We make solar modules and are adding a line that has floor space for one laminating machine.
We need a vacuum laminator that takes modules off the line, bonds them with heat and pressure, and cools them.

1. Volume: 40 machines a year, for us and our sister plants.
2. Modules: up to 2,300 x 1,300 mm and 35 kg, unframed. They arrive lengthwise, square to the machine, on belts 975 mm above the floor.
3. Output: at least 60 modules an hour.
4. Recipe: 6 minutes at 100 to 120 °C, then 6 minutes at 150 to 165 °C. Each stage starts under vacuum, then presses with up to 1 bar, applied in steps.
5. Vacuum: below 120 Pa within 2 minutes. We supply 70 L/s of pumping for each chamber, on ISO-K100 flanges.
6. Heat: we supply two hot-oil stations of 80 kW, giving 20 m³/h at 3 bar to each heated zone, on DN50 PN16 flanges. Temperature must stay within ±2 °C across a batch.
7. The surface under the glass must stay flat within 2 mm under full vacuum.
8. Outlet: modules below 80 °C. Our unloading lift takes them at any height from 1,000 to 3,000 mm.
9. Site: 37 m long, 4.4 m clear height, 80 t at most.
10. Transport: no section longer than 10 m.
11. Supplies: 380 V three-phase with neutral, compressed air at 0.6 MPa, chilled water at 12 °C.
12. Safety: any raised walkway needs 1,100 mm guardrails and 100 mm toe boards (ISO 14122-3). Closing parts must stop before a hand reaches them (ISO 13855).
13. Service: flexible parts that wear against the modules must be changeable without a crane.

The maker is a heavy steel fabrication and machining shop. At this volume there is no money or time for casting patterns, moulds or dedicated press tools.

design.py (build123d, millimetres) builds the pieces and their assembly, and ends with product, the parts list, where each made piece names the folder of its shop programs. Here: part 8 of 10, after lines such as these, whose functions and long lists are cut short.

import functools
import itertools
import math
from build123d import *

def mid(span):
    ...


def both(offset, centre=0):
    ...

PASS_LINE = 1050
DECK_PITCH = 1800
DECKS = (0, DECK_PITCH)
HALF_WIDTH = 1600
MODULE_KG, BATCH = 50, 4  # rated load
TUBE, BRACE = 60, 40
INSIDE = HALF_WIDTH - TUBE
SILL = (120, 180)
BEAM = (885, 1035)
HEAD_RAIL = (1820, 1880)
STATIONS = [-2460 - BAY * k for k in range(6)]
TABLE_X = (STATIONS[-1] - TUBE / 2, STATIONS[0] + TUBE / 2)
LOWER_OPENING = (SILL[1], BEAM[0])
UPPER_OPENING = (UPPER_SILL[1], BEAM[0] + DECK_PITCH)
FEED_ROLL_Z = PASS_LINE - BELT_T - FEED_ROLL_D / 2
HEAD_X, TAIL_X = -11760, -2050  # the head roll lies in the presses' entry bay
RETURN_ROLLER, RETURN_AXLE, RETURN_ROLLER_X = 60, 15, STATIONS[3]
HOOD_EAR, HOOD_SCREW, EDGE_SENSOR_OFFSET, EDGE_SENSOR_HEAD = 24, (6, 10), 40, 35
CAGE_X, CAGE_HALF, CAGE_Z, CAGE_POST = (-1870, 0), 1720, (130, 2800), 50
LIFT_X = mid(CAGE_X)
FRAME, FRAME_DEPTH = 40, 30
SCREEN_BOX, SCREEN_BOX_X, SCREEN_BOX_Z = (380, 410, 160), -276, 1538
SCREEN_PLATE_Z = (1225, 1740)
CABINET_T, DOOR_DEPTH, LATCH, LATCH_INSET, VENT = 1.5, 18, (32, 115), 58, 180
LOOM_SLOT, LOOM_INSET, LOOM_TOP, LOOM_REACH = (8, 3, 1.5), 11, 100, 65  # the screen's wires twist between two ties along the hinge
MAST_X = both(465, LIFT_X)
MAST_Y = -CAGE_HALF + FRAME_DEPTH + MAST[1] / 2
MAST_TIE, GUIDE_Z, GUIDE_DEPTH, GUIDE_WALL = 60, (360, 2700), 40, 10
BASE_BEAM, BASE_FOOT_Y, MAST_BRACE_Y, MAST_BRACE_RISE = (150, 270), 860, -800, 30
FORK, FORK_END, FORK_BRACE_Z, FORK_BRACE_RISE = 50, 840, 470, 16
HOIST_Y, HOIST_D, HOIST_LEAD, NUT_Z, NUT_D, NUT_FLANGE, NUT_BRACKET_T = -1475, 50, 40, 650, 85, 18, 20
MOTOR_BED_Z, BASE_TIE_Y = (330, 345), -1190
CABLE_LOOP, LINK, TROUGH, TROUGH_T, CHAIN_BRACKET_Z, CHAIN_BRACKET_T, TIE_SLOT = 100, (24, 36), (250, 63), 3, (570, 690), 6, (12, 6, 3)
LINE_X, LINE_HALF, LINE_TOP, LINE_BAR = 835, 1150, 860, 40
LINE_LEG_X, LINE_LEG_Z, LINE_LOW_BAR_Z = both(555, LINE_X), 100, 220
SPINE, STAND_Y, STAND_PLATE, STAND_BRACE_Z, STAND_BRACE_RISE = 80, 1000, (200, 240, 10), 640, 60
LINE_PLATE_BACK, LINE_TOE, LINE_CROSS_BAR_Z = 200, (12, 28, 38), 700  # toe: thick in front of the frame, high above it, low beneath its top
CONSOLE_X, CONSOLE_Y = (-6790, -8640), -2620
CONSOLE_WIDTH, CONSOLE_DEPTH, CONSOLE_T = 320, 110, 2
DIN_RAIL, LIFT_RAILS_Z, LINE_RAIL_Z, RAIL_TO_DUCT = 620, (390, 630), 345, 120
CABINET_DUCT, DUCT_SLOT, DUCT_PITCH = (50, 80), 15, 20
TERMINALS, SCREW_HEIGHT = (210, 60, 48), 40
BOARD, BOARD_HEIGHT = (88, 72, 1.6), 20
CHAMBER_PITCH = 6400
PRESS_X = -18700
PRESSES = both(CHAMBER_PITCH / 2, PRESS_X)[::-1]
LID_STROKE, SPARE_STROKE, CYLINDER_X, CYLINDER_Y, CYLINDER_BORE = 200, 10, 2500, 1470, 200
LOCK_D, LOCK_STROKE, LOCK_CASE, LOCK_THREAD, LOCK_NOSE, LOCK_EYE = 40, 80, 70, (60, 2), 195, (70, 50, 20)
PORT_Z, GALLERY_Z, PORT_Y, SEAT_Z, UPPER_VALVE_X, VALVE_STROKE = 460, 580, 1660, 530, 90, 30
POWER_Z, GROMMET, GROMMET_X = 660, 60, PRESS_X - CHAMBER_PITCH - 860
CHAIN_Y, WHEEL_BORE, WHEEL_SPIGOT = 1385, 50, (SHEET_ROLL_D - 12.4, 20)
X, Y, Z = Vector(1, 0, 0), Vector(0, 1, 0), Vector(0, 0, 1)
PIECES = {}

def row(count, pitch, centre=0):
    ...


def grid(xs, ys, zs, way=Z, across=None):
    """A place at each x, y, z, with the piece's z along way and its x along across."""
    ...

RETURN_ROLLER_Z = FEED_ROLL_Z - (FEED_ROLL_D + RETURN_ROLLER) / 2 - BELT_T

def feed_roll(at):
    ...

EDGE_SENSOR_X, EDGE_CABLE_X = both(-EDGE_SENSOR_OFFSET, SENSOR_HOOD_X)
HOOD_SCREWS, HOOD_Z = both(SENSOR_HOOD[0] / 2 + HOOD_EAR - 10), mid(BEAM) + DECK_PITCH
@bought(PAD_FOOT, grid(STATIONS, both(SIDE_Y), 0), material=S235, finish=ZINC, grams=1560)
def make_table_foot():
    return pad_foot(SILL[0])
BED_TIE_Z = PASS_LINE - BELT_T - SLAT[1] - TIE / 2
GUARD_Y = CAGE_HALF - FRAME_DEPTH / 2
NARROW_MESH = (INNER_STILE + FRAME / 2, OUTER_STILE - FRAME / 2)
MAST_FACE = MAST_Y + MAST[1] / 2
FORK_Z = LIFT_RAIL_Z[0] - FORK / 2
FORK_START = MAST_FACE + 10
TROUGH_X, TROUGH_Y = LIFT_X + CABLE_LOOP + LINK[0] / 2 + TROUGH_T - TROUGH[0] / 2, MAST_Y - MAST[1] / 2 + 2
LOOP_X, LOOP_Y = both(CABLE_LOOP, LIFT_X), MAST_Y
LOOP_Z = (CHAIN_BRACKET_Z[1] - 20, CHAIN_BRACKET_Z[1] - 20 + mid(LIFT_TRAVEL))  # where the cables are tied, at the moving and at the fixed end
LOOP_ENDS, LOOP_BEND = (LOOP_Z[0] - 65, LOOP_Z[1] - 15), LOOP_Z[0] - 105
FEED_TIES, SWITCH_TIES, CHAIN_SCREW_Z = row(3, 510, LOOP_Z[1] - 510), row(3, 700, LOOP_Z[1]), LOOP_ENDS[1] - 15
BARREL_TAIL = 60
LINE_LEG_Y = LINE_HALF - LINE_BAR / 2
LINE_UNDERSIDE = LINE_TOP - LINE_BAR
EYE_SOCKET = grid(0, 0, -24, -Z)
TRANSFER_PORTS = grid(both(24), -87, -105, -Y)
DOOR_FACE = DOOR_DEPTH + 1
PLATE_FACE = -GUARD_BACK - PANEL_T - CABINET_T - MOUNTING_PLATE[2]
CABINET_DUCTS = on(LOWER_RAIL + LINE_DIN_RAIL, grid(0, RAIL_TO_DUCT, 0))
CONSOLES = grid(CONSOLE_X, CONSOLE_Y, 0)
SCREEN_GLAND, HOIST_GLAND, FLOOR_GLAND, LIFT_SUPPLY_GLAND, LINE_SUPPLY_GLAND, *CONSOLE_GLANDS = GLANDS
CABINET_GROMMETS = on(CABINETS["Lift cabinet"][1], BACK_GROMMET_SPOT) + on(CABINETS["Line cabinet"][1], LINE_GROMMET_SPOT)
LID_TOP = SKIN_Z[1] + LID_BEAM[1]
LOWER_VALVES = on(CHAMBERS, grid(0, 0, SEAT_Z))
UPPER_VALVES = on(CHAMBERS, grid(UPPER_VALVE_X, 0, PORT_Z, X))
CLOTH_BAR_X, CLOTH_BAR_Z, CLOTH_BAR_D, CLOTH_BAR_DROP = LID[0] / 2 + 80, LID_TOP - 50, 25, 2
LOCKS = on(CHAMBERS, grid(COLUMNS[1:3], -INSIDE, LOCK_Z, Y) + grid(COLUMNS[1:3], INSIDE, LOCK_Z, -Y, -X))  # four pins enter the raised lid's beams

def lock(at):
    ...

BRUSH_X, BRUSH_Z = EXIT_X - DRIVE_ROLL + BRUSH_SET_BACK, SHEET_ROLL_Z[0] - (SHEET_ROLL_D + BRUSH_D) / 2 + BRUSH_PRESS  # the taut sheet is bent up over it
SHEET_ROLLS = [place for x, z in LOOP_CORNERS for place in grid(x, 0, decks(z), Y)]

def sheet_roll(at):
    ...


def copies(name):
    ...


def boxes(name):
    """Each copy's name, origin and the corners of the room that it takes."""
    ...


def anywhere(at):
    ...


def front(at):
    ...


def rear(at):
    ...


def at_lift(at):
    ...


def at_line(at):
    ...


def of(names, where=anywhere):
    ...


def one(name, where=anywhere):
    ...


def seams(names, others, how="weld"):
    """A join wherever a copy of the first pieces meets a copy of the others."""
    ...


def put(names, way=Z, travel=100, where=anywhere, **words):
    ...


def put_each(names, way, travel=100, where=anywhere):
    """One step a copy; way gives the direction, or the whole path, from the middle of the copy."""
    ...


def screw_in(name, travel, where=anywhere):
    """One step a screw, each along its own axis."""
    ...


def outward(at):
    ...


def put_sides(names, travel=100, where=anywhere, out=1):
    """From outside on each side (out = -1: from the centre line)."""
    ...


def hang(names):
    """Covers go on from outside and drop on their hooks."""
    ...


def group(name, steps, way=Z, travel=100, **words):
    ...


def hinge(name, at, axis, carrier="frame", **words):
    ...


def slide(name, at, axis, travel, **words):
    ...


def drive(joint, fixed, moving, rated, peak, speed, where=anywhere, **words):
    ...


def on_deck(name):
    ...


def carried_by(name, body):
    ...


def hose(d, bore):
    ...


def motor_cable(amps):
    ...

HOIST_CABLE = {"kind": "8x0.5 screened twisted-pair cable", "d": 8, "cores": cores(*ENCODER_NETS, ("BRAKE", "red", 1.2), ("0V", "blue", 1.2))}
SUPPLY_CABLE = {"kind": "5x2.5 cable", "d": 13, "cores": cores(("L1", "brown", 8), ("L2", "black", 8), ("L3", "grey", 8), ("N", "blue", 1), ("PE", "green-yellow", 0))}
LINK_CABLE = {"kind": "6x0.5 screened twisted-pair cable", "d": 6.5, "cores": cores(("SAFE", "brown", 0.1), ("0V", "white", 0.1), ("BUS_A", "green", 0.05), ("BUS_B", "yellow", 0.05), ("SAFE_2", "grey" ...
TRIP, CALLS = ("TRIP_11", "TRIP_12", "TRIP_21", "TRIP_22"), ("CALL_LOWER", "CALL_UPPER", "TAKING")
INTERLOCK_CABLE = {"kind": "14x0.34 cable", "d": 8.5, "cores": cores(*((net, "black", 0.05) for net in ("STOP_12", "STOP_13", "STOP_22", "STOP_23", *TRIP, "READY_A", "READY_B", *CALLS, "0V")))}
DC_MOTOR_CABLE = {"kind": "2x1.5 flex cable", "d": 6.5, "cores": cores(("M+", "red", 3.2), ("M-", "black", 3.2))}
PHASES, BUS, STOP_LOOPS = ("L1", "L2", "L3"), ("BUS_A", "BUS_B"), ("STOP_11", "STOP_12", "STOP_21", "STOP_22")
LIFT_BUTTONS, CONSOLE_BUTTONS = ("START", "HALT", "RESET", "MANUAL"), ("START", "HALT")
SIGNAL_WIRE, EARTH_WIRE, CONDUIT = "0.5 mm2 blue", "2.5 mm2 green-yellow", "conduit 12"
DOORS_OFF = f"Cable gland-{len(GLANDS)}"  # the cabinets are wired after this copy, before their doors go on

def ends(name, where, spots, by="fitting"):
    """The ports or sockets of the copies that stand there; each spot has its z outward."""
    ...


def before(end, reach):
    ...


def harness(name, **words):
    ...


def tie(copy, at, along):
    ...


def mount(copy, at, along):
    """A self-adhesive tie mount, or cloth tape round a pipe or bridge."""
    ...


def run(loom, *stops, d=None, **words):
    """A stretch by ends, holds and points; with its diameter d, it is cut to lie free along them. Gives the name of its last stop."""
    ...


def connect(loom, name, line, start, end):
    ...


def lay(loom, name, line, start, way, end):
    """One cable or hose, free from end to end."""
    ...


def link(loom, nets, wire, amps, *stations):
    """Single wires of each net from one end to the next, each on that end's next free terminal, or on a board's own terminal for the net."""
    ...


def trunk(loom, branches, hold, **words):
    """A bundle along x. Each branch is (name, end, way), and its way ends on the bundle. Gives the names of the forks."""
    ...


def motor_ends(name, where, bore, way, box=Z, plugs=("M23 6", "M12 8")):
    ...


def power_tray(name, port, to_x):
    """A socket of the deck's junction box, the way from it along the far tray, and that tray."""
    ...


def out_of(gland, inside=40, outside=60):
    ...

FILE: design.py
def panel_lines(loom, source, here, sheet, screen, inputs):
    """From a trunk on the back of a control panel to its screen, buttons and stop button. Gives the trunk's forks."""
    def branch(title, name, k, spot, fork):
        place = [place for place in PIECES[name]["places"] if here(place.position)][k]
        end = {**ends(name, here, [spot], "screw")[k], "row": X, "pitch": 4}
        return title, end, [before(end, 25), *([fork + end["out"] * 50, fork] if fork else [(place * Pos(-15, -60, 6)).position])]

    stop = branch("stop", "Stop button", 0, Pos(Z=45), None)
    buttons = [branch(net.lower(), "Push button", k, Pos(Z=45), None) for k, net in enumerate(inputs)]
    middle = sorted((way[-1] for _, _, way in (stop, *buttons)), key=lambda fork: fork.X)[len(inputs) // 2]
    loom["ends"]["source"] = source
    forks = trunk(loom, [stop, *buttons, branch("screen", screen, 0, Pos(0, 50, 34), middle)], {"by": "tape", "on": one(sheet, here)}, d=6)
    link(loom, "+24V", "0.75 mm2 red", 0.8, "source", "screen")
    link(loom, "0V", "0.75 mm2 black", 0.8, "source", "screen")
    link(loom, BUS, "0.25 mm2 violet", 0.05, "source", "screen")
    link(loom, STOP_LOOPS, "0.25 mm2 yellow", 0.05, "source", "stop")
    for net in inputs:
        link(loom, ("+24V", net), "0.34 mm2 blue", 0.02, "source", net.lower())
    return forks


FLOOR_LOOPS = ([(-510, 40), (-735, 20), (-920, 185), (-860, 550), (-630, 1030)], [(-520, 60), (-570, -140), (-800, -200), (-940, 0), (-780, 485), (-610, 810), (-410, 1030)])


def console_lines(k):
    """From the lower junction box, down in the entry bay, and in a conduit over the floor under the table."""
    loom, at, bay_x, y = harness(f"Console {k + 1}"), CONSOLES[k].position, PRESS_X + CHAMBER_PITCH + 140 + 30 * k, CHAIN_Y + 90 - 30 * k
    source, lane, tray = power_tray("lower", (2, 10)[k], bay_x)
    forks = panel_lines(loom, {**source, "by": "M23 12"}, lambda there: abs(there.X - at.X) < CONSOLE_WIDTH, "Console front", "Console screen", CONSOLE_BUTTONS)
    mouth = run(loom, "source", *lane, (bay_x, y, POWER_Z), {"at": (bay_x, y, POWER_Z - 100), "along": -Z}, **{"in": tray})
    on_floor = [(bay_x, y, 9), (at.X - 200, y, 9), *(at + (dx, dy, 9) for dx, dy in ((-300, 1350), *FLOOR_LOOPS[k][::-1]))]
    inside, outside = out_of(CONSOLE_GLANDS[k], 55, 32)
    gland = run(loom, mouth, *on_floor, at + (-220, 230, 42), at + (40, 250, 90), outside + Y * 70, {"at": outside, "along": -Y}, dressed=True, cover=CONDUIT)
    fork = loom["holds"][forks[-1]]["at"]
    mounts = [mount(f"Console back-{k + 1}", (inside.X, CONSOLE_Y + CONSOLE_DEPTH - CONSOLE_T - 3.5, z), Z) for z in row(3, 220, 480)]
    run(loom, gland, inside, *mounts, fork + X * 50, forks[-1], dressed=True)
    return loom


def screws(name, where, side, x=0, pitch=3):
    """The terminals on the top (side 1) or the underside of a unit on a rail. In the crowded lift cabinet, the power switches' wires leave toward the door."""
    edge, lean = PIECES[name]["make"]().bounding_box().max.Y, where is at_lift and name in ("Isolator", "Circuit breakers", "Contactor")
    poles = {"Isolator": -X, "Circuit breakers": X}.get(name, X * side)  # the links between these two don't cross
    return {**ends(name, where, grid(x, side * edge, SCREW_HEIGHT, Y * side + Z * lean), "ferrule")[0], "row": poles, "pitch": pitch}


def cabinet_lines(title, where, duct, units, others):
    """The wires in a cabinet's duct. units: name of the end, piece, and where along it; others: whole branches."""
    loom, middle = harness(title, after=DOORS_OFF), (duct * Pos(Z=SCREW_HEIGHT)).position
    branches = list(others)
    for name, piece, x in units:
        end = screws(piece, where, math.copysign(1, middle.Z - ends(piece, where, [Pos()])[0]["at"].Z), x)
        branches.append((name, end, [Vector(end["at"].X, middle.Y, middle.Z)]))
    first, second, *_ = sorted((way for _, _, way in branches), key=lambda way: way[-1].X)
    first += second[-1:] * (first[-1] != second[-1])  # the bundle begins where two branches meet
    trunk(loom, branches, {}, **{"in": one("Cabinet duct", where)})
    link(loom, [f"1{net}" for net in (*PHASES, "N")], "2.5 mm2 black", 8, "isolator", "breakers")
    link(loom, ("4L1", "4N"), "1.5 mm2 black", 1, "breakers", "supply")
    return loom


COMMON_UNITS = [("isolator", "Isolator", 0), ("breakers", "Circuit breakers", 0), ("belt inverter", "Belt inverter", 0)]


def lift_cabinet_lines():
    """Both stop channels run through the lift's button and the laminator's stop contacts. They drop the safety relay, and with it the contactor, the brake,
    both channels of the belt drives' safe torque off, and the laminator's drives, until the reset button is pressed. The hoist's inverter releases the brake only while it gives torque."""
    duct = lambda slot, *off: (CABINET_DUCTS[0] * Pos(slot * DUCT_PITCH, *(off or (0, SCREW_HEIGHT)))).position
    (stud,), (fan,) = ends("Earth stud", at_lift, grid(0, 0, 3, X), "ring M6"), ends("Cabinet fan", anywhere, grid(-60, -60, 60), "lead")
    units = [("mains", "Lift terminals", -80), ("terminals", "Lift terminals", 20), ("contactor", "Contactor", 0), ("safety relay", "Safety relay", 0),
             ("supply", "Power supply", 0), ("controller", "Controller", 0), ("hoist inverter", "Hoist inverter", 0)]
    others = [("earth", {**stud, "row": -Y, "after": stud["on"]}, [duct(-15, 0, 8), duct(-13)]), ("fan", fan, [before(fan, 20), duct(15), duct(12)]),
              ("board", {"board": "Relay board-1", "ref": "J1", "out": Z}, [duct(-13, -50, BOARD_HEIGHT + 6), duct(-13)])]
    loom = cabinet_lines("Lift cabinet", at_lift, CABINET_DUCTS[0], COMMON_UNITS + units, others)
    link(loom, (*PHASES, "N"), "2.5 mm2 black", 8, "mains", "isolator")
    for unit in ("earth", "supply", "belt inverter", "hoist inverter"):
        link(loom, "PE", EARTH_WIRE, 0, "mains", unit)
    for number, load, amps in ((2, "hoist inverter", 6), (3, "belt inverter", 1)):
        link(loom, [f"{number}{net}" for net in PHASES], "1.5 mm2 black", amps, "breakers", "contactor" if number == 2 else load)
    link(loom, [f"5{net}" for net in PHASES], "1.5 mm2 black", 6, "contactor", "hoist inverter")
    link(loom, "+24V", "0.75 mm2 red", 3, "supply", "board", "terminals", "safety relay", "controller", "fan")
    link(loom, "0V", "0.75 mm2 black", 3, "supply", "board", "contactor", "terminals", "safety relay", "belt inverter", "controller", "fan")
    link(loom, "SAFE", "0.75 mm2 yellow", 1.5, "belt inverter", "safety relay", "terminals", "contactor", "board")
    link(loom, "SAFE_2", "0.34 mm2 yellow", 0.1, "belt inverter", "safety relay", "terminals")
    link(loom, ("STOP_11", "STOP_13", "STOP_21", "STOP_23", *TRIP, "RESET"), "0.34 mm2 yellow", 0.05, "terminals", "safety relay")
    link(loom, ("MIRROR_1", "MIRROR_2"), SIGNAL_WIRE, 0.05, "contactor", "safety relay")
    link(loom, BUS, "0.25 mm2 violet", 0.05, "terminals", "belt inverter", "controller", "hoist inverter")
    link(loom, (*LIFT_BUTTONS, "A+", "A-", "B+", "B-", "BOTTOM", "TOP", "MODULE", *CALLS), "0.25 mm2 blue", 0.02, "terminals", "controller")
    link(loom, "READY", SIGNAL_WIRE, 0.03, "controller", "board")
    link(loom, "HOIST", SIGNAL_WIRE, 0.03, "controller", "hoist inverter")
    link(loom, "RELEASE", SIGNAL_WIRE, 0.03, "hoist inverter", "board")
    link(loom, ("BRAKE", "READY_A", "READY_B"), SIGNAL_WIRE, 1.2, "board", "terminals")
    return loom


def line_cabinet_lines():
    (stud,) = ends("Earth stud", at_line, grid(0, 0, 3, Y), "ring M6")
    way = [(CABINET_DUCTS[1] * Pos(DUCT_PITCH, y, z)).position for y, z in ((-RAIL_TO_DUCT - 40, 14), (-RAIL_TO_DUCT / 2, SCREW_HEIGHT), (0, SCREW_HEIGHT))]
    valve = screws("Transfer valve", at_line, 1)
    others = [("earth", {**stud, "row": -Y, "after": stud["on"]}, way), ("valve", valve, [way[-1] + X * DUCT_PITCH * slots for slots in (12, 8)])]
    loom = cabinet_lines("Line cabinet", at_line, CABINET_DUCTS[1], [*COMMON_UNITS, ("supply", "Line power supply", 0), ("drive", "Transfer drive", 0)], others)
    for unit in ("isolator", "supply", "belt inverter"):
        link(loom, "PE", EARTH_WIRE, 0, "earth", unit)
    link(loom, [f"3{net}" for net in PHASES], "1.5 mm2 black", 1, "breakers", "belt inverter")
    link(loom, "+24V", "1.5 mm2 red", 3.5, "supply", "drive")
    link(loom, "0V", "1.5 mm2 black", 3.5, "belt inverter", "supply", "drive", "valve")
    link(loom, ("SAFE", "SAFE_2", *BUS), SIGNAL_WIRE, 0.05, "drive", "belt inverter")
    link(loom, "RAISE", SIGNAL_WIRE, 0.1, "drive", "valve")
    return loom


def supply_line(loom, gland, end):
    """The line from the main cabinet comes over the floor."""
    inside, outside = out_of(gland, 40, gland.position.Z - 8)
    lay(loom, "supply", SUPPLY_CABLE, {"by": "open", "at": outside + Y * 200, "out": -Y}, [outside, inside, before(end, 45)], end)


def three_wire(net):
    return {"kind": "3x0.34 chain cable", "d": 4.5, "cores": [["+24V", "1", "1", "brown", 0.03], ["0V", "3", "3", "blue", 0.03], [net, "4", "4", "black", 0.02]]}


def lift_lines():
    """They are laid before the cage closes the mast, and landed once the cabinets hang."""
    loom, (hole_x, _, hole_z) = harness("Lift", after="Buffer-4"), CABINET_GROMMETS[0].position
    terminal, clear_y = lambda x: screws("Lift terminals", anywhere, -1, x), MAST_FACE + 12

    def through_back(start, dx, dz, y=clear_y):
        x, z, deep = start["at"].X, hole_z + dz, PLATE_FACE - 130
        return [before(start, 45), (x, deep, z), (hole_x + dx, deep, z), (hole_x + dx, y, z)]

    supply_line(loom, LIFT_SUPPLY_GLAND, terminal(-80))
    power, signals = motor_ends("Hoist motor", anywhere, 40, Y, -X)
    drop_x, over, under, tie_y = LIFT_X + NARROW_MESH[0] + 29, BASE_BEAM[1] + 4.5, BASE_BEAM[1] - 4.5, BASE_TIE_Y + 20
    start, (inside, outside) = {**screws("Hoist inverter", anywhere, -1, pitch=8), "row": X}, out_of(HOIST_GLAND, 60, 50)
    way = [(start["at"].X, inside.Y, inside.Z), outside, (drop_x, inside.Y, 268), (drop_x, MAST_FACE - 30, 268), (drop_x, -1530, over), mount("Base beam-2", (MAST_X[1], -1530, over), -X)]
    way += [(-600, -1530, over), (-600, -1300, 240), (-600, tie_y, 240), mount("Base tie-1", (LIFT_X + 180, tie_y, under), -X), (LIFT_X, tie_y + 30, 240), before(power, 150)]
    lay(loom, "hoist motor", {**motor_cable(5), "kind": "4x2.5 screened cable", "d": 9}, start, way, {**power, "fitted_in_place": True})
    start, near = terminal(-50), before(signals, 200)
    way = [*through_back(start, 14, -8), mount("Base tie-1", (hole_x + 14, BASE_TIE_Y - 18, under), Y), (hole_x + 14, near.Y, 200), near]
    lay(loom, "hoist brake and encoder", HOIST_CABLE, start, way, signals)
    for k, (net, end) in enumerate(zip(("BOTTOM", "TOP"), ends("Limit switch", anywhere, grid(0, 0, BARREL_TAIL), "M12 4"))):
        start, near, x, z, riser = terminal(-30 + 11 * k), before(end, 80), TROUGH_X - TROUGH[0] / 2 - 2.5, GUIDE_Z[0] + 30 + 10 * k, hole_x + 4 + 7 * k
        way = [*through_back(start, 4 + 7 * k, 14), mount("Mast tie-1", (riser, MAST_FACE + 2.5, GUIDE_Z[0] - 30), Z), (riser, clear_y, z), (x, clear_y, z)]
        ties = [(x, clear_y - 12, 500), *(tie("Chain trough-1", (x, LOOP_Y, height), Z) for height in SWITCH_TIES), (x, LOOP_Y, near.Z - 200)]
        lay(loom, f"{net.lower()} switch", three_wire(net), start, [*way, *ties * k, near - Z * 90, near], end)

    # the carriage's two cables, by the chain
    belts, eye = motor_ends("Lift belt motor", anywhere, 20, Y)[0], ends("Photocell", anywhere, grid(0, 0, BARREL_TAIL), "M12 4")[0]
    inverter_end, start = screws("Belt inverter", at_lift, -1, pitch=8), terminal(-8)
    motor_from, motor_to = connect(loom, "belt motor", {**motor_cable(0.7), "kind": "4x1.5 screened chain cable"}, inverter_end, belts)
    eye_from, eye_to = connect(loom, "photocell", three_wire("MODULE"), start, eye)
    (x, y, _), face, fork_x, gap = inverter_end["at"], MAST_FACE + 6.5, eye["at"].X, boxes("Carriage tie")[1][2][2] - 6.5
    joined = run(loom, motor_from, (x, y, hole_z), (x, face, hole_z), mount("Mast tie-1", (x, face, GUIDE_Z[0] - 30), Z), d=8.5)
    run(loom, eye_from, *through_back(start, -8, 12, face), joined, d=4.5)
    riser, back, over = LIFT_X - 20, TROUGH_Y + TROUGH_T + 6.5, LOOP_Z[1] + 110
    feed = [(x, face, GUIDE_Z[0] + 30), (x - 60, face, GUIDE_Z[0] + 45), (riser, back, GUIDE_Z[0] + 55), *(tie("Chain trough-1", (riser, back, z), Z) for z in FEED_TIES)]
    fixed = run(loom, joined, *feed, (riser, back, over), (LOOP_X[1], LOOP_Y, over), tie("Chain trough-1", (LOOP_X[1] + 5, LOOP_Y, LOOP_Z[1]), -Z), d=13)
    moving = run(loom, fixed, round(sum(LOOP_Z) - 2 * LOOP_BEND + math.pi * CABLE_LOOP), tie("Chain bracket-1", (LOOP_X[0] - 5, LOOP_Y, LOOP_Z[0]), -Z), chain=True)
    beside = fork_x + FORK / 2 + 6.5
    crossed = run(loom, moving, 142, (LOOP_X[0] - 5, LOOP_Y + 5, gap - 40), mount("Carriage tie-2", (LOOP_X[0] - 5, FORK_START + 10, gap), Y))
    parted = run(loom, crossed, (LOOP_X[0] - 40, HOIST_Y, gap), (beside, HOIST_Y + 40, FORK_Z), mount("Fork-1", (beside, -1300, FORK_Z), Y), d=13)
    near = before(belts, 140)
    run(loom, parted, (beside + 10, -1220, FORK_Z + 10), (beside, near.Y, FORK_Z + 45), (fork_x - 100, near.Y, FORK_Z + 35), near, motor_to, d=8.5)
    run(loom, parted, *(mount("Fork-1", (beside - 4, y, FORK_Z), Y) for y in (-700, -100)), before(eye, 80) + (20, -80, 0), before(eye, 80), eye_to, d=4.5)

    start = terminal(19)
    lay(loom, "interlock", INTERLOCK_CABLE, start, [*through_back(start, -3, -14, MAST_Y), (hole_x - 3, MAST_Y, 6)], {"by": "open", "at": Vector(hole_x - 3, HOIST_Y, 6), "out": -Y})
    start, end, hole = terminal(50), screws("Transfer drive", anywhere, -1, -12), CABINET_GROMMETS[1].position + (-12, -12, 0)
    under = BASE_BEAM[0] - 3.5
    way = [*through_back(start, 9, -16, -1500), (hole_x + 9, -1500, under), mount("Base beam-2", (MAST_X[1], -1500, under), X), mount("Cage end rail-1", (-FRAME_DEPTH / 2, -1500, under), X)]
    way += [(100, -1500, under), (250, hole.Y, hole.Z - 3.5), mount("Line cabinet-1", (450, hole.Y, hole.Z - 3.5), X), hole + (-200, 0, -3.5), hole + (-100, 0, -70), hole - Z * 70, hole + Z * 40, before(end, 50)]
    lay(loom, "line conveyor", LINK_CABLE, start, way, end)
    for end in loom["ends"].values():
        if end["by"] == "ferrule":
            end["after"] = DOORS_OFF
    return loom


def screen_lines():
    loom, drop_x, drop_y = harness("Lift screen"), LIFT_X + NARROW_MESH[0] + 29, -CAGE_HALF - 12
    source = screws("Lift terminals", anywhere, -1, 85)
    forks = panel_lines(loom, source, at_lift, "Screen box door", "Lift screen", LIFT_BUTTONS)
    (low_in, low_out), (high_in, high_out) = out_of(FLOOR_GLAND, 40, 32), out_of(SCREEN_GLAND, 40, 32)
    below = Vector(source["at"].X, source["at"].Y, FLOOR_GLAND.position.Z + CABINET_T + 4)
    mounts = [mount("Lift cabinet-1", below + (reach, -150, 0), X) for reach in (30, 200)]
    left = run(loom, "source", below, below - Y * 150, *mounts, below + (230, -150, 0), low_in - Y * 40, low_in, {"at": low_out, "along": -Z}, dressed=True)
    ties = [mount("Inner stile-2", (drop_x - 20, -GUARD_Y - 10, z), Z) for z in both(150, 1030)]
    outside = [low_out - Z * 70, (-480, -1795, 100), (-395, -1765, 280), *ties, (drop_x, drop_y, SCREEN_PLATE_Z[0] - 30), (drop_x, drop_y, 1290), (-290, -1738, 1305), (-170, -1745, 1250), (10, -1770, 1280), high_out + X * 65]
    entered = run(loom, left, *outside, {"at": high_out, "along": -X}, d=16, cover=CONDUIT)
    (w, h, depth), back, top = SCREEN_BOX, -CAGE_HALF - CABINET_T - 4, SCREEN_BOX_Z + LOOM_TOP + 40
    rim, fork = Vector(SCREEN_BOX_X - w / 2, -CAGE_HALF - depth, SCREEN_BOX_Z), loom["holds"][forks[0]]["at"]
    high, low = rim + (LOOM_INSET + 4, CABINET_T + 5, LOOM_TOP), rim + (LOOM_REACH, LOOM_INSET - DOOR_FACE, CABINET_T + 5 - h / 2)
    mounts = mount("Screen box-1", (SCREEN_BOX_X, back, SCREEN_BOX_Z), Z), mount("Screen box-1", (high.X + 50, back, top), -X)
    way = [(SCREEN_BOX_X, back, high_in.Z), mounts[0], (SCREEN_BOX_X, back, top), mounts[1], (high.X, back, top), (high.X, high.Y, top)]
    fixed = run(loom, entered, high_in, *way, tie("Screen box-1", high, -Z), dressed=True)
    moving = run(loom, fixed, (high.X, high.Y, low.Z), tie("Screen box door-1", low, X), d=9, cover="spiral")
    run(loom, moving, low + X * 26, (low.X + 26, fork.Y, fork.Z - 25), fork + (-20, 0, -25), fork - X * 20, forks[0], dressed=True)
    return loom


def edge_sensor_line():
    """Back through the beam, down inside the table's second posts, and over the floor to the main cabinet."""
    loom, (eye,) = harness("Edge sensor", after="Edge sensor-1"), ends("Edge sensor", anywhere, grid(0, 0, EDGE_SENSOR_HEAD), "M12 4")
    x, y, loop_y = STATIONS[1] + 15, 2.5 - INSIDE, before(eye, 75).Y

    def down(name, *zs):
        return [mount(one(name, lambda at: front(at) and abs(at.X - x) < TUBE), (x, y, z), -Z) for z in zs]

    way = [before(eye, 75), (EDGE_CABLE_X, loop_y, HOOD_Z), (EDGE_CABLE_X, y + 25, HOOD_Z), (EDGE_CABLE_X - 60, y + 25, HOOD_Z), mount("Upper front beam-1", (EDGE_CABLE_X - 180, y, HOOD_Z), -X), (x, y, HOOD_Z)]
    way += [*down("Upper leg", *both(-200, mid(UPPER_OPENING))), *down("Deck post", HEAD_RAIL[0] - 120, BEAM[1] + 200), (x + 30, y, BED_TIE_Z), *down("Lower leg", *both(-230, mid(LOWER_OPENING)))]
    way += [(x, y, SILL[0]), (x + 100, y + 80, 3)]
    lay(loom, "belt edge", three_wire("DRIFT"), eye, way, {"by": "open", "at": Vector(x + 100, HALF_WIDTH + 100, 3), "out": -Y})
    return loom


def line_lines():
    """Out of the cabinet's floor, up the near stand post, and along under the spine."""
    loom, hole = harness("Line conveyor", after=DOORS_OFF), CABINET_GROMMETS[1].position
    post_x, under = LINE_X - LINE_BAR / 2 - 5, LINE_UNDERSIDE - 5

    def down(start, dx, dy, z=50):
        return [before(start, 50), hole + (dx, dy, 40), (hole.X + dx, hole.Y + dy, z)]

    def up_post(k):
        y, x = -STAND_Y - 12 + 12 * k, post_x + 10 * k - 10
        return [(post_x, y, 50), tie("Stand post-1", (post_x + 1, y, 400 + 40 * k), Z), (post_x, y, under), mount("Line spine-1", (x, 200 - STAND_Y, under + 1), Y)]

    supply_line(loom, LINE_SUPPLY_GLAND, screws("Isolator", at_line, -1, pitch=12))
    start, end, bar = screws("Belt inverter", at_line, -1, pitch=8), motor_ends("Line motor", anywhere, 20, X)[0], LINE_LOW_BAR_Z - LINE_BAR - 5
    leg, near = Vector(LINE_LEG_X[1], -LINE_HALF - 5), before(end, 125)
    way = [*down(start, 0, -14, 45), (LINE_X + 80, -LINE_LEG_Y, 45), (LINE_X + 170, -LINE_LEG_Y, bar), mount("Line low bar-1", (LINE_X + 280, -LINE_LEG_Y, bar), X), leg + (-160, 25, bar),
           leg + (-80, -5, bar), leg + Z * bar, tie("Line leg-2", leg + Z * 560, Z), leg + Z * 640, near - Z * 130, near]
    lay(loom, "line motor", motor_cable(0.7), start, way, end)
    start, end = screws("Transfer drive", anywhere, -1, 12, 6), motor_ends("Transfer motor", anywhere, 12, Y, plugs=("M12 power",))[0]
    first, last = connect(loom, "transfer motor", DC_MOTOR_CABLE, start, end)
    way = [mount("Line spine-1", (post_x - 10, y, under + 1), Y) for y in (-300, 200)]
    edge = Vector(LINE_X + SPINE / 2 - 6, 900, under + 1)
    held = run(loom, first, *down(start, -12, 4), *up_post(0), *way, way[-1]["at"] + Y * 150, edge - Y * 150, mount("Line spine-1", edge, Y), d=6.5)
    run(loom, held, 410, edge + (40, 110, -15), before(end, 140) + (-40, 0, -30), last)
    start, (eye,) = screws("Transfer drive", anywhere, -1), ends("Line photocell", anywhere, EYE_SOCKET, "M12 4")
    x, y, bar_y, z, near = LINE_X + 11, LINE_BAR / 2 + 2.5 - STAND_Y, LINE_BAR - STAND_Y, LINE_CROSS_BAR_Z - LINE_BAR / 2 - 2.5, before(eye, 120)
    way = [*down(start, 0, 0), (x, y, 50), tie("Stand post-1", (x, y, 400), Z), (x, y, z - 150), (x - 80, bar_y, z), mount("Line cross bar-1", (LINE_X - 280, bar_y, z), -X)]
    lay(loom, "photocell", three_wire("MODULE"), start, [*way, (near.X, bar_y, z), (near.X, bar_y + 100, z), near], eye)
    valve = ends("Transfer valve", anywhere, grid(row(3, 15), -50, SCREW_HEIGHT, -Y))
    for k, (title, end) in enumerate(zip(("transfer up", "transfer down"), ends("Transfer cylinder", anywhere, TRANSFER_PORTS)), 1):
        held = mount("Line spine-1", (LINE_X + 12 + 12 * k, -182, under + 1), Y)
        lay(loom, title, hose(8, 6), valve[k - 1], [*down(valve[k - 1], 10 * k - 10, 14), *up_post(k), held, held["at"] + Y * 40, before(end, 55)], end)
    way = down(valve[2], 14, 0)
    lay(loom, "air supply", hose(8, 6), valve[2], way, {"by": "open", "at": Vector(way[-1][0] + 250, hole.Y, 5), "out": -X})
    return loom


if __name__ == "__main__":
    assembly = Compound(children=[
        *copies("Table foot"),  # Table foot
        *copies("Table sill"),  # Table sill
        *copies("Lower leg"),  # Lower leg
        *copies("Upper leg"),  # Upper leg
        *copies("Front beam"),  # Front beam
        *copies("Upper front beam"),  # Upper front beam
        *copies("Rear beam"),  # Rear beam
        *copies("Deck post"),  # Deck post
        *copies("Head rail"),  # Head rail
        *copies("Upper sill"),  # Upper sill
        *copies("Cross tie"),  # Cross tie
        *copies("Belt slat"),  # Belt slat
        *copies("Feed roll"),  # Feed roll
        *copies("Roll journal"),  # Roll journal
        *copies("Locating journal"),  # Locating journal
        *copies("Tail circlip"),  # Tail circlip
        *copies("Head journal"),  # Head journal
        *copies("Drive journal"),  # Drive journal
        *copies("Head bearing"),  # Head bearing
        *copies("Tail bearing"),  # Tail bearing
        *copies("Table bolt"),  # Table bolt
        *copies("Feed arm bolt"),  # Feed arm bolt
        *copies("Return roller"),  # Return roller
        *copies("Return roller axle"),  # Return roller axle
        *copies("Feed belt"),  # Feed belt
        *copies("Feed motor"),  # Feed motor
        *copies("Feed motor output"),  # Feed motor output
        *copies("Feed key"),  # Feed key
        *copies("Lower cover"),  # Lower cover
        *copies("Upper cover"),  # Upper cover
        *copies("Cover pull"),  # Cover pull
        *copies("Edge sensor"),  # Edge sensor
        *copies("Sensor hood"),  # Sensor hood
        *copies("Take up cover"),  # Take up cover
        *copies("Hood screw"),  # Hood screw
        *copies("Cage post"),  # Cage post
        *copies("Cage foot"),  # Cage foot
        *copies("Side cleat"),  # Side cleat
        *copies("End cleat"),  # End cleat
        *copies("Cage side rail"),  # Cage side rail
        *copies("Cage end rail"),  # Cage end rail
        *copies("Outer stile"),  # Outer stile
        *copies("Inner stile"),  # Inner stile
        *copies("Low stile"),  # Low stile
        *copies("High stile"),  # High stile
        *copies("Low mullion"),  # Low mullion
        *copies("High mullion"),  # High mullion
        *copies("Front mesh"),  # Front mesh
        *copies("Rear mesh"),  # Rear mesh
        *copies("Inner mesh"),  # Inner mesh
        *copies("Low mesh"),  # Low mesh
        *copies("High mesh"),  # High mesh
        *copies("Cage crossbar"),  # Cage crossbar
        *copies("Screen box plate"),  # Screen box plate
        *copies("Upper mast panel"),  # Upper mast panel
        *copies("Lower mast panel"),  # Lower mast panel
        *copies("Guard screw"),  # Guard screw
        *copies("Panel screw"),  # Panel screw
        *copies("Left mast column"),  # Left mast column
        *copies("Right mast column"),  # Right mast column
        *copies("Mast foot"),  # Mast foot
        *copies("Base foot"),  # Base foot
        *copies("Mast tie"),  # Mast tie
        *copies("Guide channel"),  # Guide channel
        *copies("Base beam"),  # Base beam
        *copies("Mast brace"),  # Mast brace
        *copies("Base tie"),  # Base tie
        *copies("Motor bed"),  # Motor bed
        *copies("Mast head plate"),  # Mast head plate
        *copies("Hoist bearing"),  # Hoist bearing
        *copies("Hoist bolt"),  # Hoist bolt
        *copies("Hoist screw"),  # Hoist screw
        *copies("Hoist circlip"),  # Hoist circlip
        *copies("Hoist nut"),  # Hoist nut
        *copies("Hoist nut bolt"),  # Hoist nut bolt
        *copies("Hoist motor"),  # Hoist motor
        *copies("Hoist motor output"),  # Hoist motor output
        *copies("Hoist key"),  # Hoist key
        *copies("Buffer"),  # Buffer
        *copies("Carriage cheek"),  # Carriage cheek
        *copies("Guide roller"),  # Guide roller
        *copies("Fork"),  # Fork
        *copies("Fork brace"),  # Fork brace
        *copies("Carriage tie"),  # Carriage tie
        *copies("Nut bracket"),  # Nut bracket
        *copies("Lift belt rail"),  # Lift belt rail
        *copies("Nose plate"),  # Nose plate
        *copies("Nose nut bar"),  # Nose nut bar
        *copies("Nose screw"),  # Nose screw
        *copies("Nose axle"),  # Nose axle
        *copies("Lift idler"),  # Lift idler
        *copies("Lift pulley"),  # Lift pulley
        *copies("Lift set screw"),  # Lift set screw
        *copies("Lift belt"),  # Lift belt
        *copies("Lift bearing plate"),  # Lift bearing plate
        *copies("Lift bearing"),  # Lift bearing
        *copies("Lift bearing bolt"),  # Lift bearing bolt
        *copies("Lift shaft"),  # Lift shaft
        *copies("Lift belt motor"),  # Lift belt motor
        *copies("Lift belt motor output"),  # Lift belt motor output
        *copies("Lift key"),  # Lift key
        *copies("Lift arm bolt"),  # Lift arm bolt
        *copies("Chain trough"),  # Chain trough
        *copies("Chain bracket"),  # Chain bracket
        *copies("Energy chain"),  # Energy chain
        *copies("Chain screw"),  # Chain screw
        *copies("Limit switch"),  # Limit switch
        *copies("Photocell"),
        *copies("Line leg"),  # Line leg
        *copies("Line foot"),  # Line foot
        *copies("Line end bar"),  # Line end bar
        *copies("Line rear bar"),  # Line rear bar
        *copies("Line side bar"),  # Line side bar
        *copies("Line cross bar"),  # Line cross bar
        *copies("Line low bar"),  # Line low bar
        *copies("Line spine"),  # Line spine
        *copies("Spine cap"),  # Spine cap
        *copies("Stand post"),  # Stand post
        *copies("Stand plate"),  # Stand plate
        *copies("Stand plate screw"),  # Stand plate screw
        *copies("Stand brace"),  # Stand brace
        *copies("Profile screw"),  # Profile screw
        *copies("Stand screw"),  # Stand screw
        *copies("Line duct"),  # Line duct
        *copies("Line riser duct"),  # Line riser duct
        *copies("Line belt rail"),  # Line belt rail
        *copies("Line bearing plate"),  # Line bearing plate
        *copies("Line outer plate"),  # Line outer plate
        *copies("Line idler plate"),  # Line idler plate
        *copies("Rail bolt"),  # Rail bolt
        *copies("Toe screw"),  # Toe screw
        *copies("Photocell bracket"),
        *copies("Line photocell"),
        *copies("Line bearing"),  # Line bearing
        *copies("Line bearing bolt"),  # Line bearing bolt
        *copies("Line shaft"),  # Line shaft
        *copies("Line pulley"),  # Line pulley
        *copies("Line set screw"),  # Line set screw
        *copies("Line idler"),  # Line idler
        *copies("Line idler axle"),  # Line idler axle
        *copies("Line idler nut"),  # Line idler nut
        *copies("Line belt"),  # Line belt
        *copies("Line motor"),  # Line motor
        *copies("Line motor output"),  # Line motor output
        *copies("Line key"),  # Line key
        *copies("Line arm bolt"),  # Line arm bolt
        *copies("Bridge bracket"),  # Bridge bracket
        *copies("Bridge roller"),  # Bridge roller
        *copies("Bridge roller axle"),  # Bridge roller axle
        *copies("Transfer cylinder"),  # Transfer cylinder
        *copies("Transfer cylinder rod"),  # Transfer cylinder rod
        *copies("Transfer cylinder bolt"),  # Transfer cylinder bolt
        *copies("Transfer beam"),  # Transfer beam
        *copies("Transfer beam bolt"),  # Transfer beam bolt
        *copies("Transfer channel"),  # Transfer channel
        *copies("Transfer bush"),  # Transfer bush
        *copies("Transfer shaft"),  # Transfer shaft
        *copies("Transfer pulley"),  # Transfer pulley
        *copies("Transfer idler"),  # Transfer idler
        *copies("Transfer axle"),  # Transfer axle
        *copies("Transfer idler nut"),  # Transfer idler nut
        *copies("Transfer belt"),  # Transfer belt
        *copies("Transfer motor"),  # Transfer motor
        *copies("Transfer motor output"),  # Transfer motor output
        *copies("Transfer key"),  # Transfer key
        *copies("Transfer arm bolt"),  # Transfer arm bolt
        *copies("Lift cabinet"),  # Lift cabinet
        *copies("Lift cabinet door"),  # Lift cabinet door
        *copies("Screen box"),  # Screen box
        *copies("Screen box door"),  # Screen box door
        *copies("Line cabinet"),  # Line cabinet
        *copies("Cabinet screw"),  # Cabinet screw
        *copies("Line cabinet door"),  # Line cabinet door
        *copies("Hinge fixed leaf"),  # Hinge fixed leaf
        *copies("Hinge door leaf"),  # Hinge door leaf
        *copies("Door latch"),  # Door latch
        *copies("Door latch cam"),  # Door latch cam
        *copies("Cabinet fan"),  # Cabinet fan
        *copies("Lift mounting plate"),  # Lift mounting plate
        *copies("Din rail"),  # Din rail
        *copies("Cabinet duct"),  # Cabinet duct
        *copies("Lift terminals"),  # Lift terminals
        *copies("Isolator"),  # Isolator
        *copies("Circuit breakers"),  # Circuit breakers
        *copies("Contactor"),  # Contactor
        *copies("Power supply"),  # Power supply
        *copies("Line power supply"),  # Line power supply
        *copies("Safety relay"),  # Safety relay
        *copies("Controller"),  # Controller
        *copies("Hoist inverter"),  # Hoist inverter
        *copies("Belt inverter"),  # Belt inverter
        *copies("Transfer drive"),  # Transfer drive
        *copies("Transfer valve"),  # Transfer valve
        *copies("Board carrier"),  # Board carrier
        *copies("Relay board"),  # Relay board
        *copies("Earth stud"),  # Earth stud
        *copies("Lift screen"),  # Lift screen
        *copies("Console base"),  # Console base
        *copies("Console plinth"),  # Console plinth
        *copies("Console front"),  # Console front
        *copies("Console back"),  # Console back
        *copies("Console side"),  # Console side
        *copies("Console screen"),  # Console screen
        *copies("Push button"),  # Push button
        *copies("Stop button"),  # Stop button
        *copies("Cable gland"),  # Cable gland
        *copies("Press column"),  # Press column
        *copies("Lock column"),  # Lock column
        *copies("Press foot"),  # Press foot
        *copies("Press sill"),  # Press sill
        *copies("Press beam"),  # Press beam
        *copies("Cross beam"),  # Cross beam
        *copies("Bearer"),  # Bearer
        *copies("Insulating strip"),  # Insulating strip
        *copies("Cylinder bar"),  # Cylinder bar
        *copies("Lower press cover"),  # Lower press cover
        *copies("Upper press cover"),  # Upper press cover
        *copies("Lower port cover"),  # Lower port cover
        *copies("Upper port cover"),  # Upper port cover
        *copies("Lid guard"),  # Lid guard
        *copies("Left lid guard"),  # Left lid guard
        *copies("Guard pane"),  # Guard pane
        *copies("Housing back"),  # Housing back
        *copies("Housing end"),  # Housing end
        *copies("Heating plate"),  # Heating plate
        *copies("Edge bar"),  # Edge bar
        *copies("Plate rib"),  # Plate rib
        *copies("Plate pin"),  # Plate pin
        *copies("Plate blanket"),  # Plate blanket
        *copies("Thermocouple"),  # Thermocouple
        *copies("Oil pipe"),  # Oil pipe
        *copies("Oil flange"),  # Oil flange
        *copies("Vacuum elbow"),  # Vacuum elbow
        *copies("Valve chest"),  # Valve chest
        *copies("Vacuum transmitter"),  # Vacuum transmitter
        *copies("Pump pipe"),  # Pump pipe
        *copies("Pump flange"),  # Pump flange
        *copies("Standpipe"),  # Standpipe
        *copies("Chamber valve disc"),  # Chamber valve disc
        *copies("Chamber valve ring"),  # Chamber valve ring
        *copies("Chamber valve cylinder"),  # Chamber valve cylinder
        *copies("Chamber valve rod"),  # Chamber valve rod
        *copies("Membrane valve disc"),  # Membrane valve disc
        *copies("Membrane valve ring"),  # Membrane valve ring
        *copies("Membrane valve cylinder"),  # Membrane valve cylinder
        *copies("Membrane valve rod"),  # Membrane valve rod
        *copies("Vent valve"),  # Vent valve
        *copies("Membrane regulator"),  # Membrane regulator
        *copies("Lid skin"),  # Lid skin
        *copies("Lid beam"),  # Lid beam
        *copies("Lid rib"),  # Lid rib
        *copies("Lid yoke"),  # Lid yoke
        *copies("Guide yoke"),  # Guide yoke
        *copies("Guide bush"),  # Guide bush
        *copies("Guide pillar"),  # Guide pillar
        *copies("Lid port"),  # Lid port
        *copies("Membrane"),  # Membrane
        *copies("Clamp frame"),  # Clamp frame
        *copies("Clamp frame end"),  # Clamp frame end
        *copies("Chamber seal"),  # Chamber seal
        *copies("Membrane seal"),  # Membrane seal
        *copies("Membrane bolt"),  # Membrane bolt
        *copies("Cloth bar"),  # Cloth bar
        *copies("Release cloth"),  # Release cloth
        *copies("Lid cylinder"),  # Lid cylinder
        *copies("Lid cylinder rod"),  # Lid cylinder rod
        *copies("Rod nut"),  # Rod nut
        *copies("Clevis pin"),  # Clevis pin
        *copies("Lock cylinder"),  # Lock cylinder
        *copies("Lock pin"),  # Lock pin
        *copies("Valve terminal"),  # Valve terminal
        *copies("Air service unit"),  # Air service unit
        *copies("Junction box"),  # Junction box
        *copies("Unit bolt"),  # Unit bolt
        *copies("Cable tray"),  # Cable tray
        *copies("Light curtain"),  # Light curtain
        *copies("Curtain bolt"),  # Curtain bolt
        *copies("Stop station"),  # Stop station
        *copies("Entry cheek"),  # Entry cheek
        *copies("Exit cheek"),  # Exit cheek
        *copies("End post"),  # End post
        *copies("Batch sensor"),  # Batch sensor
        *copies("Post foot"),  # Post foot
        *copies("Apron"),  # Apron
        *copies("Brush tray"),  # Brush tray
        *copies("Gauge panel"),  # Gauge panel
        *copies("Feed panel"),  # Feed panel
        *copies("End panel"),  # End panel
        *copies("Drive panel"),  # Drive panel
        *copies("Bay stop button"),  # Bay stop button
        *copies("Entry guard"),  # Entry guard
        *copies("Exit guard"),  # Exit guard
        *copies("Entry roof"),  # Entry roof
        *copies("Exit roof"),  # Exit roof
        *copies("Cover screw"),  # Cover screw
        *copies("Grommet"),  # Grommet
        *copies("Vacuum gauge"),  # Vacuum gauge
        *copies("Air gauge"),  # Air gauge
        *copies("Sheet roll"),  # Sheet roll
        *copies("Chain wheel"),  # Chain wheel
        *copies("Sheet shaft"),  # Sheet shaft
        *copies("Take up shaft"),  # Take up shaft
        *copies("Sheet drive shaft"),  # Sheet drive shaft
        *copies("Sheet bearing"),  # Sheet bearing
        *copies("Sheet take up"),  # Sheet take up
        *copies("Brush bearing"),  # Brush bearing
        *copies("Bearing bolt"),  # Bearing bolt
        *copies("Sheet chain"),  # Sheet chain
        *copies("Front sheet chain"),  # Front sheet chain
        *copies("Pull bar"),  # Pull bar
        *copies("Transport sheet"),  # Transport sheet
        *copies("Chain guide"),  # Chain guide
        *copies("Brush"),  # Brush
        *copies("Sheet motor"),  # Sheet motor
        *copies("Sheet motor output"),  # Sheet motor output
        *copies("Sheet key"),  # Sheet key
        *copies("Brush motor"),  # Brush motor
        *copies("Brush motor output"),  # Brush motor output
        *copies("Brush key"),  # Brush key
        *copies("Brush arm bolt"),  # Brush arm bolt
        *copies("Torque arm bolt"),  # Torque arm bolt
        *copies("Sheet circlip"),  # Sheet circlip
        *copies("Cooler post"),  # Cooler post
        *copies("Cooler tie"),  # Cooler tie
        *copies("Cooler slat"),  # Cooler slat
        *copies("Belt bearer"),  # Belt bearer
        *copies("Cooler rail"),  # Cooler rail
        *copies("Drum motor shell"),  # Drum motor shell
        *copies("Drum motor axle"),  # Drum motor axle
        *copies("Tail drum"),  # Tail drum
        *copies("Tail drum axle"),  # Tail drum axle
        *copies("Jack bolt"),  # Jack bolt
        *copies("Cooling belt"),  # Cooling belt
        *copies("Air cooler"),  # Air cooler
        *copies("Platform arm"),  # Platform arm
        *copies("Platform brace"),  # Platform brace
        *copies("Platform prop"),  # Platform prop
        *copies("Platform joist"),  # Platform joist
        *copies("Platform floor"),  # Platform floor
        *copies("Walkway floor"),  # Walkway floor
        *copies("Railing post"),  # Railing post
        *copies("Panel post"),  # Panel post
        *copies("Panel rail"),  # Panel rail
        *copies("Panel bar"),  # Panel bar
        *copies("Panel end bar"),  # Panel end bar
        *copies("Panel clip"),  # Panel clip
        *copies("Panel bolt"),  # Panel bolt
        *copies("Long rail"),  # Long rail
        *copies("End rail"),  # End rail
        *copies("Ladder stringer"),  # Ladder stringer
        *copies("Ladder rung"),  # Ladder rung
        *copies("Ladder head"),  # Ladder head
        *copies("Ladder post"),  # Ladder post
        *copies("Ladder handrail"),  # Ladder handrail
        *copies("Handrail strut"),  # Handrail strut
        *copies("Ladder hoop"),  # Ladder hoop
    ])

    bodies = {"frame": []}
    for name, entry in PIECES.items():
        for copy, at, _, _ in boxes(name):
            bodies.setdefault(entry["body"](at) if callable(entry["body"]) else entry["body"], []).append(copy)
    joins, joints, couples, drives, stops, order, harnesses, tools = ([] for _ in range(8))
    LEVELS = dict(zip(("lower", "upper"), DECKS))

    # Screws in what turns or shakes, the valve rods and the jack bolts are set with thread-locking adhesive

    # press frames and end bays
    columns, cheeks, panels = ("Press column", "Lock column"), ("Entry cheek", "Exit cheek"), ("Gauge panel", "End panel", "Feed panel", "Drive panel")
    cartridges = ("Sheet bearing", "Brush bearing", "Head bearing")
    joins += seams(("Press foot", "Cross beam", "Cylinder bar", "Chain guide", "Press sill", "Press beam", "Press column", *cheeks), columns) + seams(("Bearer", "Cable tray"), "Cross beam")
    joins += seams("Guide pillar", "Press beam") + seams("Guard pane", "Lid guard", "glue") + seams(("End post", "Apron", "Brush tray"), cheeks) + seams(cartridges, cheeks, "press")
    joins += seams(("Entry guard", "Exit guard"), "End post") + seams(("Entry roof", "Exit roof"), ("End post", "Press column")) + seams("Bay stop button", panels, "snap")
    joins += seams("Post foot", "End post", "press") + seams(("Vacuum gauge", "Air gauge"), "Gauge panel", "snap") + seams("Grommet", ("Drive panel", "Lift cabinet", "Line cabinet"), "snap")
    joins += seams("Lower press cover", "Press sill", "rests") + seams("Upper press cover", "Press beam", "rests")

    # chambers; the oil pipes are lagged on site, together with their lines
    joins += seams("Insulating strip", "Bearer", "glue") + seams("Plate rib", "Insulating strip", "rests") + seams("Plate pin", "Plate rib", "press") + seams("Plate blanket", "Heating plate", "glue")
    joins += seams(("Edge bar", "Plate rib", "Oil pipe", "Vacuum elbow"), "Heating plate") + seams(("Vacuum elbow", "Pump pipe", "Standpipe"), "Valve chest")
    joins += seams("Oil flange", "Oil pipe") + seams("Pump flange", "Pump pipe") + seams("Clevis pin", "Lid cylinder", "press")  # a circlip holds the pin
    joins += seams(("Lid beam", "Lid rib", "Lid port"), "Lid skin") + seams(("Lid rib", "Lid yoke", "Guide yoke"), "Lid beam") + seams("Guide bush", "Guide yoke", "press")
    joins += seams("Clamp frame", "Clamp frame end") + seams("Chamber seal", "Clamp frame", "snap") + seams("Chamber seal", "Clamp frame end", "press") + seams("Membrane seal", "Lid skin", "press")
    joins += seams("Cloth bar", "Lid beam", "rests")
    for valve in ("Chamber valve", "Membrane valve"):
        joins += seams(f"{valve} ring", f"{valve} disc", "snap")

    for k, x in enumerate(PRESSES, 1):
        module = lambda at: abs(at.X - x) < CHAMBER_PITCH / 2
        steps = put(columns, where=module) + put("Press foot", -Z, 50, module)
        for name, level in LEVELS.items():
            this, here, middle = f"{name} {k}", (lambda at: module(at) and (at.Z >= DECK_PITCH) == bool(level)), Vector(x, 0, level)
            plate = put("Heating plate", where=here) + put_sides("Edge bar", where=here) + put("Plate rib", -Z, 100, here) + put("Oil pipe", -Z, 100, here) + put("Plate blanket", -Z, 700, here)
            chest = put("Valve chest", where=here) + put_each("Vacuum elbow", outward, 50, here) + put(("Pump pipe", "Standpipe"), Y, 50, here) + put("Pump flange", Y, 50, here)
            plate += put("Oil flange", Y, 50, here) + put(("Thermocouple", "Plate pin"), -Z, 100, here)
            for valve, way, places in (("Chamber valve", Z, LOWER_VALVES), ("Membrane valve", X, UPPER_VALVES)):
                joint, unit = f"{valve.lower()} {this}", (f"{valve} cylinder", f"{valve} rod")
                chest += group(joint, put(unit, where=here) + put(f"{valve} disc", -way, 50, here) + put(f"{valve} ring", -way, 20, here), path=[way * 135, X * 300])
                joints += [slide(joint, next(place.position for place in places if here(place.position)), way, (0, VALVE_STROKE))]
                stops += [{"joint": joint, "at": 0, "between": [one(f"{valve} disc", here), one("Valve chest", here)]}, {"joint": joint, "at": VALVE_STROKE, "between": of(unit[::-1], here)}]
                drives += [drive(joint, *unit, 1750, 2330, 100, here)]
            chest += put("Vent valve", -X, 60, here) + put("Membrane regulator", -Y, 60, here) + put("Vacuum transmitter", X, 60, here)
            steps += put("Cylinder bar", X, CHAMBER_PITCH + 100, here) + put("Cross beam", Z, 2700, here) + group(f"manifold {this}", chest, Z, 2800) + put("Bearer", Z, 2500, here)
            steps += put_sides(("Valve terminal", "Air service unit", "Junction box"), 200, here) + put_sides("Unit bolt", 200, here)
            steps += put("Insulating strip", Z, 2400, here) + group(f"plate {this}", plate, Z, 2800)
            for side in (-1, 1):
                steps += put(("Lid cylinder", "Lid cylinder rod"), where=lambda at: here(at) and at.Y * side > 0, path=[Z * 80, Y * 300 * side])
            steps += put_sides("Clevis pin", 200, here) + put_sides(("Press sill", "Press beam"), where=here) + put("Guide pillar", Z, 200, here)
            weldment = put("Lid skin", where=here) + put(("Lid beam", "Lid port"), where=here) + put("Lid rib", Z, 250, here) + put(("Lid yoke", "Guide yoke"), where=here)
            weldment += put("Guide bush", where=here) + put("Membrane seal", -Z, 20, here) + put("Membrane", -Z, 20, here)
            ring = put("Clamp frame", where=here) + put("Clamp frame end", where=here) + put("Chamber seal", -Z, 30, here)
            weldment += group(f"clamp frame {this}", ring, -Z, 50) + put("Membrane bolt", Z, 250, here)
            weldment += put("Cloth bar", where=here, path=[Z * (CLOTH_BAR_DROP + 0.1), Y * -2700]) + put("Release cloth", where=here, in_place="threaded")
            steps += group(f"lid {this}", weldment, Z, 2200) + put("Rod nut", Z, 50, here) + put_sides(("Lock cylinder", "Lock pin"), 200, here)
            steps += put_sides(("Light curtain", "Stop station"), 200, here) + put_sides("Curtain bolt", 200, here)
            tools += [{"on": one("Heating plate", here), "at": middle + Z * PASS_LINE, "payload_kg": BATCH * MODULE_KG}]
            joints += [slide(f"lid {this}", middle + Z * LID_TOP, Z, (0, LID_STROKE))]
            stops += [{"joint": f"lid {this}", "at": end, "between": [one(name, here) for name in pair]} for end, pair in ((0, ("Clamp frame", "Heating plate")), (LID_STROKE, ("Lid cylinder rod", "Lid cylinder")))]
            drives += [drive(f"lid {this}", "Lid cylinder", "Lid cylinder rod", 75400, 100500, 25, here, brake=True)]  # four cylinders at 0.6 and 0.8 MPa, braked by their check valves; one is named
            for place in (place for place in LOCKS if here(place.position)):
                joint = lock(place.position)
                pin = lambda at: lock(at) == joint
                joints += [slide(joint, place.position, Plane(place).z_dir, (0, LOCK_STROKE), after={f"lid {this}": LID_STROKE})]
                stops += [{"joint": joint, "at": end, "between": of(("Lock pin", "Lock cylinder"), pin)} for end in (0, LOCK_STROKE)]
                drives += [drive(joint, "Lock cylinder", "Lock pin", 1100, 1500, 150, pin)]
        order += group(f"press {k}", steps + put("Pull bar", -X, CHAMBER_PITCH, lambda at: -CHAMBER_PITCH / 2 - 1 < at.X - x < 1), -X)

    chains = {front: "Front sheet chain", rear: "Sheet chain"}
    joins += seams("Chain wheel", ("Sheet roll", "Sheet shaft", "Take up shaft", "Sheet drive shaft")) + seams("Sheet key", "Sheet drive shaft", "press") + seams("Brush key", "Brush", "press")
    joins += seams("Pull bar", list(chains.values()))
    journals = ("Roll journal", "Locating journal", "Head journal", "Drive journal")

    def feed_roll_unit(roll, **way):
        mine = lambda at: feed_roll(at) == roll
        return group(f"{roll} roll", put("Feed roll", where=mine) + put_each(journals, outward, 60, mine), **way)

    def bay_sides(title, out):
        """The bearings are pressed into the cheeks on the bench."""
        steps = []
        for cheek in cheeks:
            mine = lambda at: at.Y * out.Y > 0 and (at.X > PRESS_X) == (cheek == cheeks[0])
            steps += group(f"{title} {cheek.lower()}s", put("End post", where=mine) + put(cheek, -out, 100, mine) + put(cartridges, out, 60, mine), out, 300)
        return steps

    # Rolls and brushes are slung into the front bearings; the far cheeks go on over their journals
    order += put(("Cable tray", "Chain guide"), X, 2 * CHAMBER_PITCH) + put("Pull bar", X, 100, lambda at: at.X > PRESSES[0] + 1) + bay_sides("front", -Y)
    for name, level in LEVELS.items():
        here, driven = on_deck(name), f"{name} sheet"
        for place in (place for place in SHEET_ROLLS if here(place.position)):
            roll = sheet_roll(place.position)
            mine = lambda at: sheet_roll(at) == roll
            steps = put("Sheet roll", where=mine) + put_sides("Chain wheel", 50, mine) + put(("Sheet shaft", "Take up shaft", "Sheet drive shaft"), Y, 3400, mine)
            order += group(f"{roll} unit", steps + put_sides("Sheet take up", 300, mine), Y, 3400)
            joints += [hinge(roll, place.position, -Y)]
            for side, strand in chains.items() if roll != driven else ():
                wheels = [one("Chain wheel", lambda at: side(at) and sheet_roll(at) == body) for body in (roll, driven)]
                couples += [{"follows": roll, "drive": driven, "ratio": 1, "between": wheels, "belt": one(strand, here)}]
        order += put("Brush tray", Y, 3400, here) + put("Brush", where=here, path=[Y * 70, Z * 80, Y * 3400])
        order += feed_roll_unit(f"{name} feed belt", path=[Y * 3400])
        joints += [hinge(f"{name} brush", (BRUSH_X, 0, BRUSH_Z + level), -Y)]
        drives += [drive(driven, "Sheet motor", "Sheet motor output", 750, 1300, 142, here), drive(f"{name} brush", "Brush motor", "Brush motor output", 20, 36, 840, here)]
    order += bay_sides("far", Y)
    for side, inward in ((front, Y), (rear, -Y)):
        order += put("Bearing bolt", where=side, path=[inward * 33, Z * 120])
    order += put("Apron", path=[Z * 120, X * -1600]) + put("Batch sensor", where=front, path=[Y * 15, Z * 120])
    order += put("Post foot", -Z, 40, lambda at: abs(at.Y) > INSIDE) + put("Transport sheet", in_place="threaded") + put(list(chains.values()), in_place="threaded")
    order += put_sides(panels, 300) + put("Grommet", Y, 100, rear) + put(("Vacuum gauge", "Air gauge"), -Y) + put_sides("Bay stop button") + put(("Sheet key", "Brush key", "Feed key"), -X, 20)
    order += put(("Sheet motor", "Sheet motor output", "Brush motor", "Brush motor output", "Feed motor", "Feed motor output"), Y, 250)
    order += put(("Torque arm bolt", "Brush arm bolt", "Feed arm bolt"), Y, 120) + put("Sheet circlip", Y, 30)
    for k, x in enumerate(PRESSES, 1):
        mine = lambda at: 0 < at.X - x < CHAMBER_PITCH / 2
        order += group(f"lid guard {k}", put("Lid guard", where=mine) + put("Guard pane", Y, 100, mine), -Y)
    order += put("Left lid guard", -Y) + put("Housing back", Y)
    order += hang(("Lower press cover", "Upper press cover")) + put(("Lower port cover", "Upper port cover"), Y, 200) + put_sides("Cover screw", where=lambda at: abs(at.Y) > INSIDE)
    order += put("Entry guard", X) + put("Exit guard", -X) + put(("Entry roof", "Exit roof"), Z, 500)
    order += put("Housing end", Z, 1100) + screw_in("Cover screw", 100, lambda at: abs(at.Y) < INSIDE)

    # feed table
    table_beams = ("Front beam", "Upper front beam", "Rear beam")
    joins += seams("Table sill", ("Table foot", "Lower leg")) + seams(("Lower leg", "Upper leg", "Deck post"), table_beams)
    joins += seams("Head rail", ("Deck post", "Upper sill")) + seams("Upper sill", "Upper leg")
    joins += seams("Cross tie", ("Table sill", "Lower leg", "Upper leg", "Head rail", "Upper sill", "Belt slat", *table_beams))
    joins += seams("Feed roll", journals) + seams("Feed key", "Drive journal", "press") + seams("Return roller axle", ("Lower leg", "Upper leg"), "rests")
    joins += seams("Lower cover", ("Table sill", "Lower leg"), "rests") + seams("Upper cover", "Upper sill", "rests") + seams("Cover pull", ("Lower cover", "Upper cover"), "snap")
    steps = put("Table sill") + put("Table foot", -Z, 150) + put("Lower leg")
    for name in LEVELS:
        if name == "upper":
            steps += put("Deck post") + put("Head rail") + put("Upper sill") + put("Upper leg")
        steps += put(("Return roller", "Return roller axle"), where=on_deck(name))
        steps += put(table_beams, where=on_deck(name)) + put("Cross tie", Z, 1200, on_deck(name)) + put("Belt slat", where=on_deck(name))
    for name, level in LEVELS.items():
        here = on_deck(name)
        head, tail = f"{name} feed belt", f"{name} feed tail"
        joints += [hinge(head, (HEAD_X, 0, FEED_ROLL_Z + level), -Y), hinge(tail, (TAIL_X, 0, FEED_ROLL_Z + level), -Y), hinge(f"{name} return roller", (RETURN_ROLLER_X, 0, RETURN_ROLLER_Z + level), Y)]
        couples += [{"follows": tail, "drive": head, "between": [carried_by("Feed roll", tail), carried_by("Feed roll", head)], "belt": one("Feed belt", here)}]
        drives += [drive(head, "Feed motor", "Feed motor output", 180, 320, 168, here)]
        tools += [{"on": one("Feed belt", here), "at": (mid(TABLE_X), 0, PASS_LINE + level), "payload_kg": BATCH * MODULE_KG}]
        steps += feed_roll_unit(tail, path=[X * 400]) + put_sides("Tail bearing", where=here)
    steps += put_sides("Table bolt") + put("Tail circlip", Y) + put("Take up cover", -Y)
    order += group("feed table", steps + hang(("Lower cover", "Upper cover")) + put("Cover pull", -Y, 30), X, 900) + put("Feed belt", in_place="threaded")
    order += put("Edge sensor", -Y, 200) + put("Sensor hood", -Y, 150) + put("Hood screw", -Y)

    # lift
    columns = ("Left mast column", "Right mast column")
    joins += seams(("Mast tie", "Guide channel", "Base beam", "Mast brace"), columns) + seams(("Mast brace", "Base tie", "Base foot"), "Base beam")
    joins += seams("Motor bed", ("Mast tie", "Base tie")) + seams("Mast head plate", "Mast tie") + seams("Mast foot", columns, "press")
    joins += seams("Hoist key", "Hoist screw", "press")
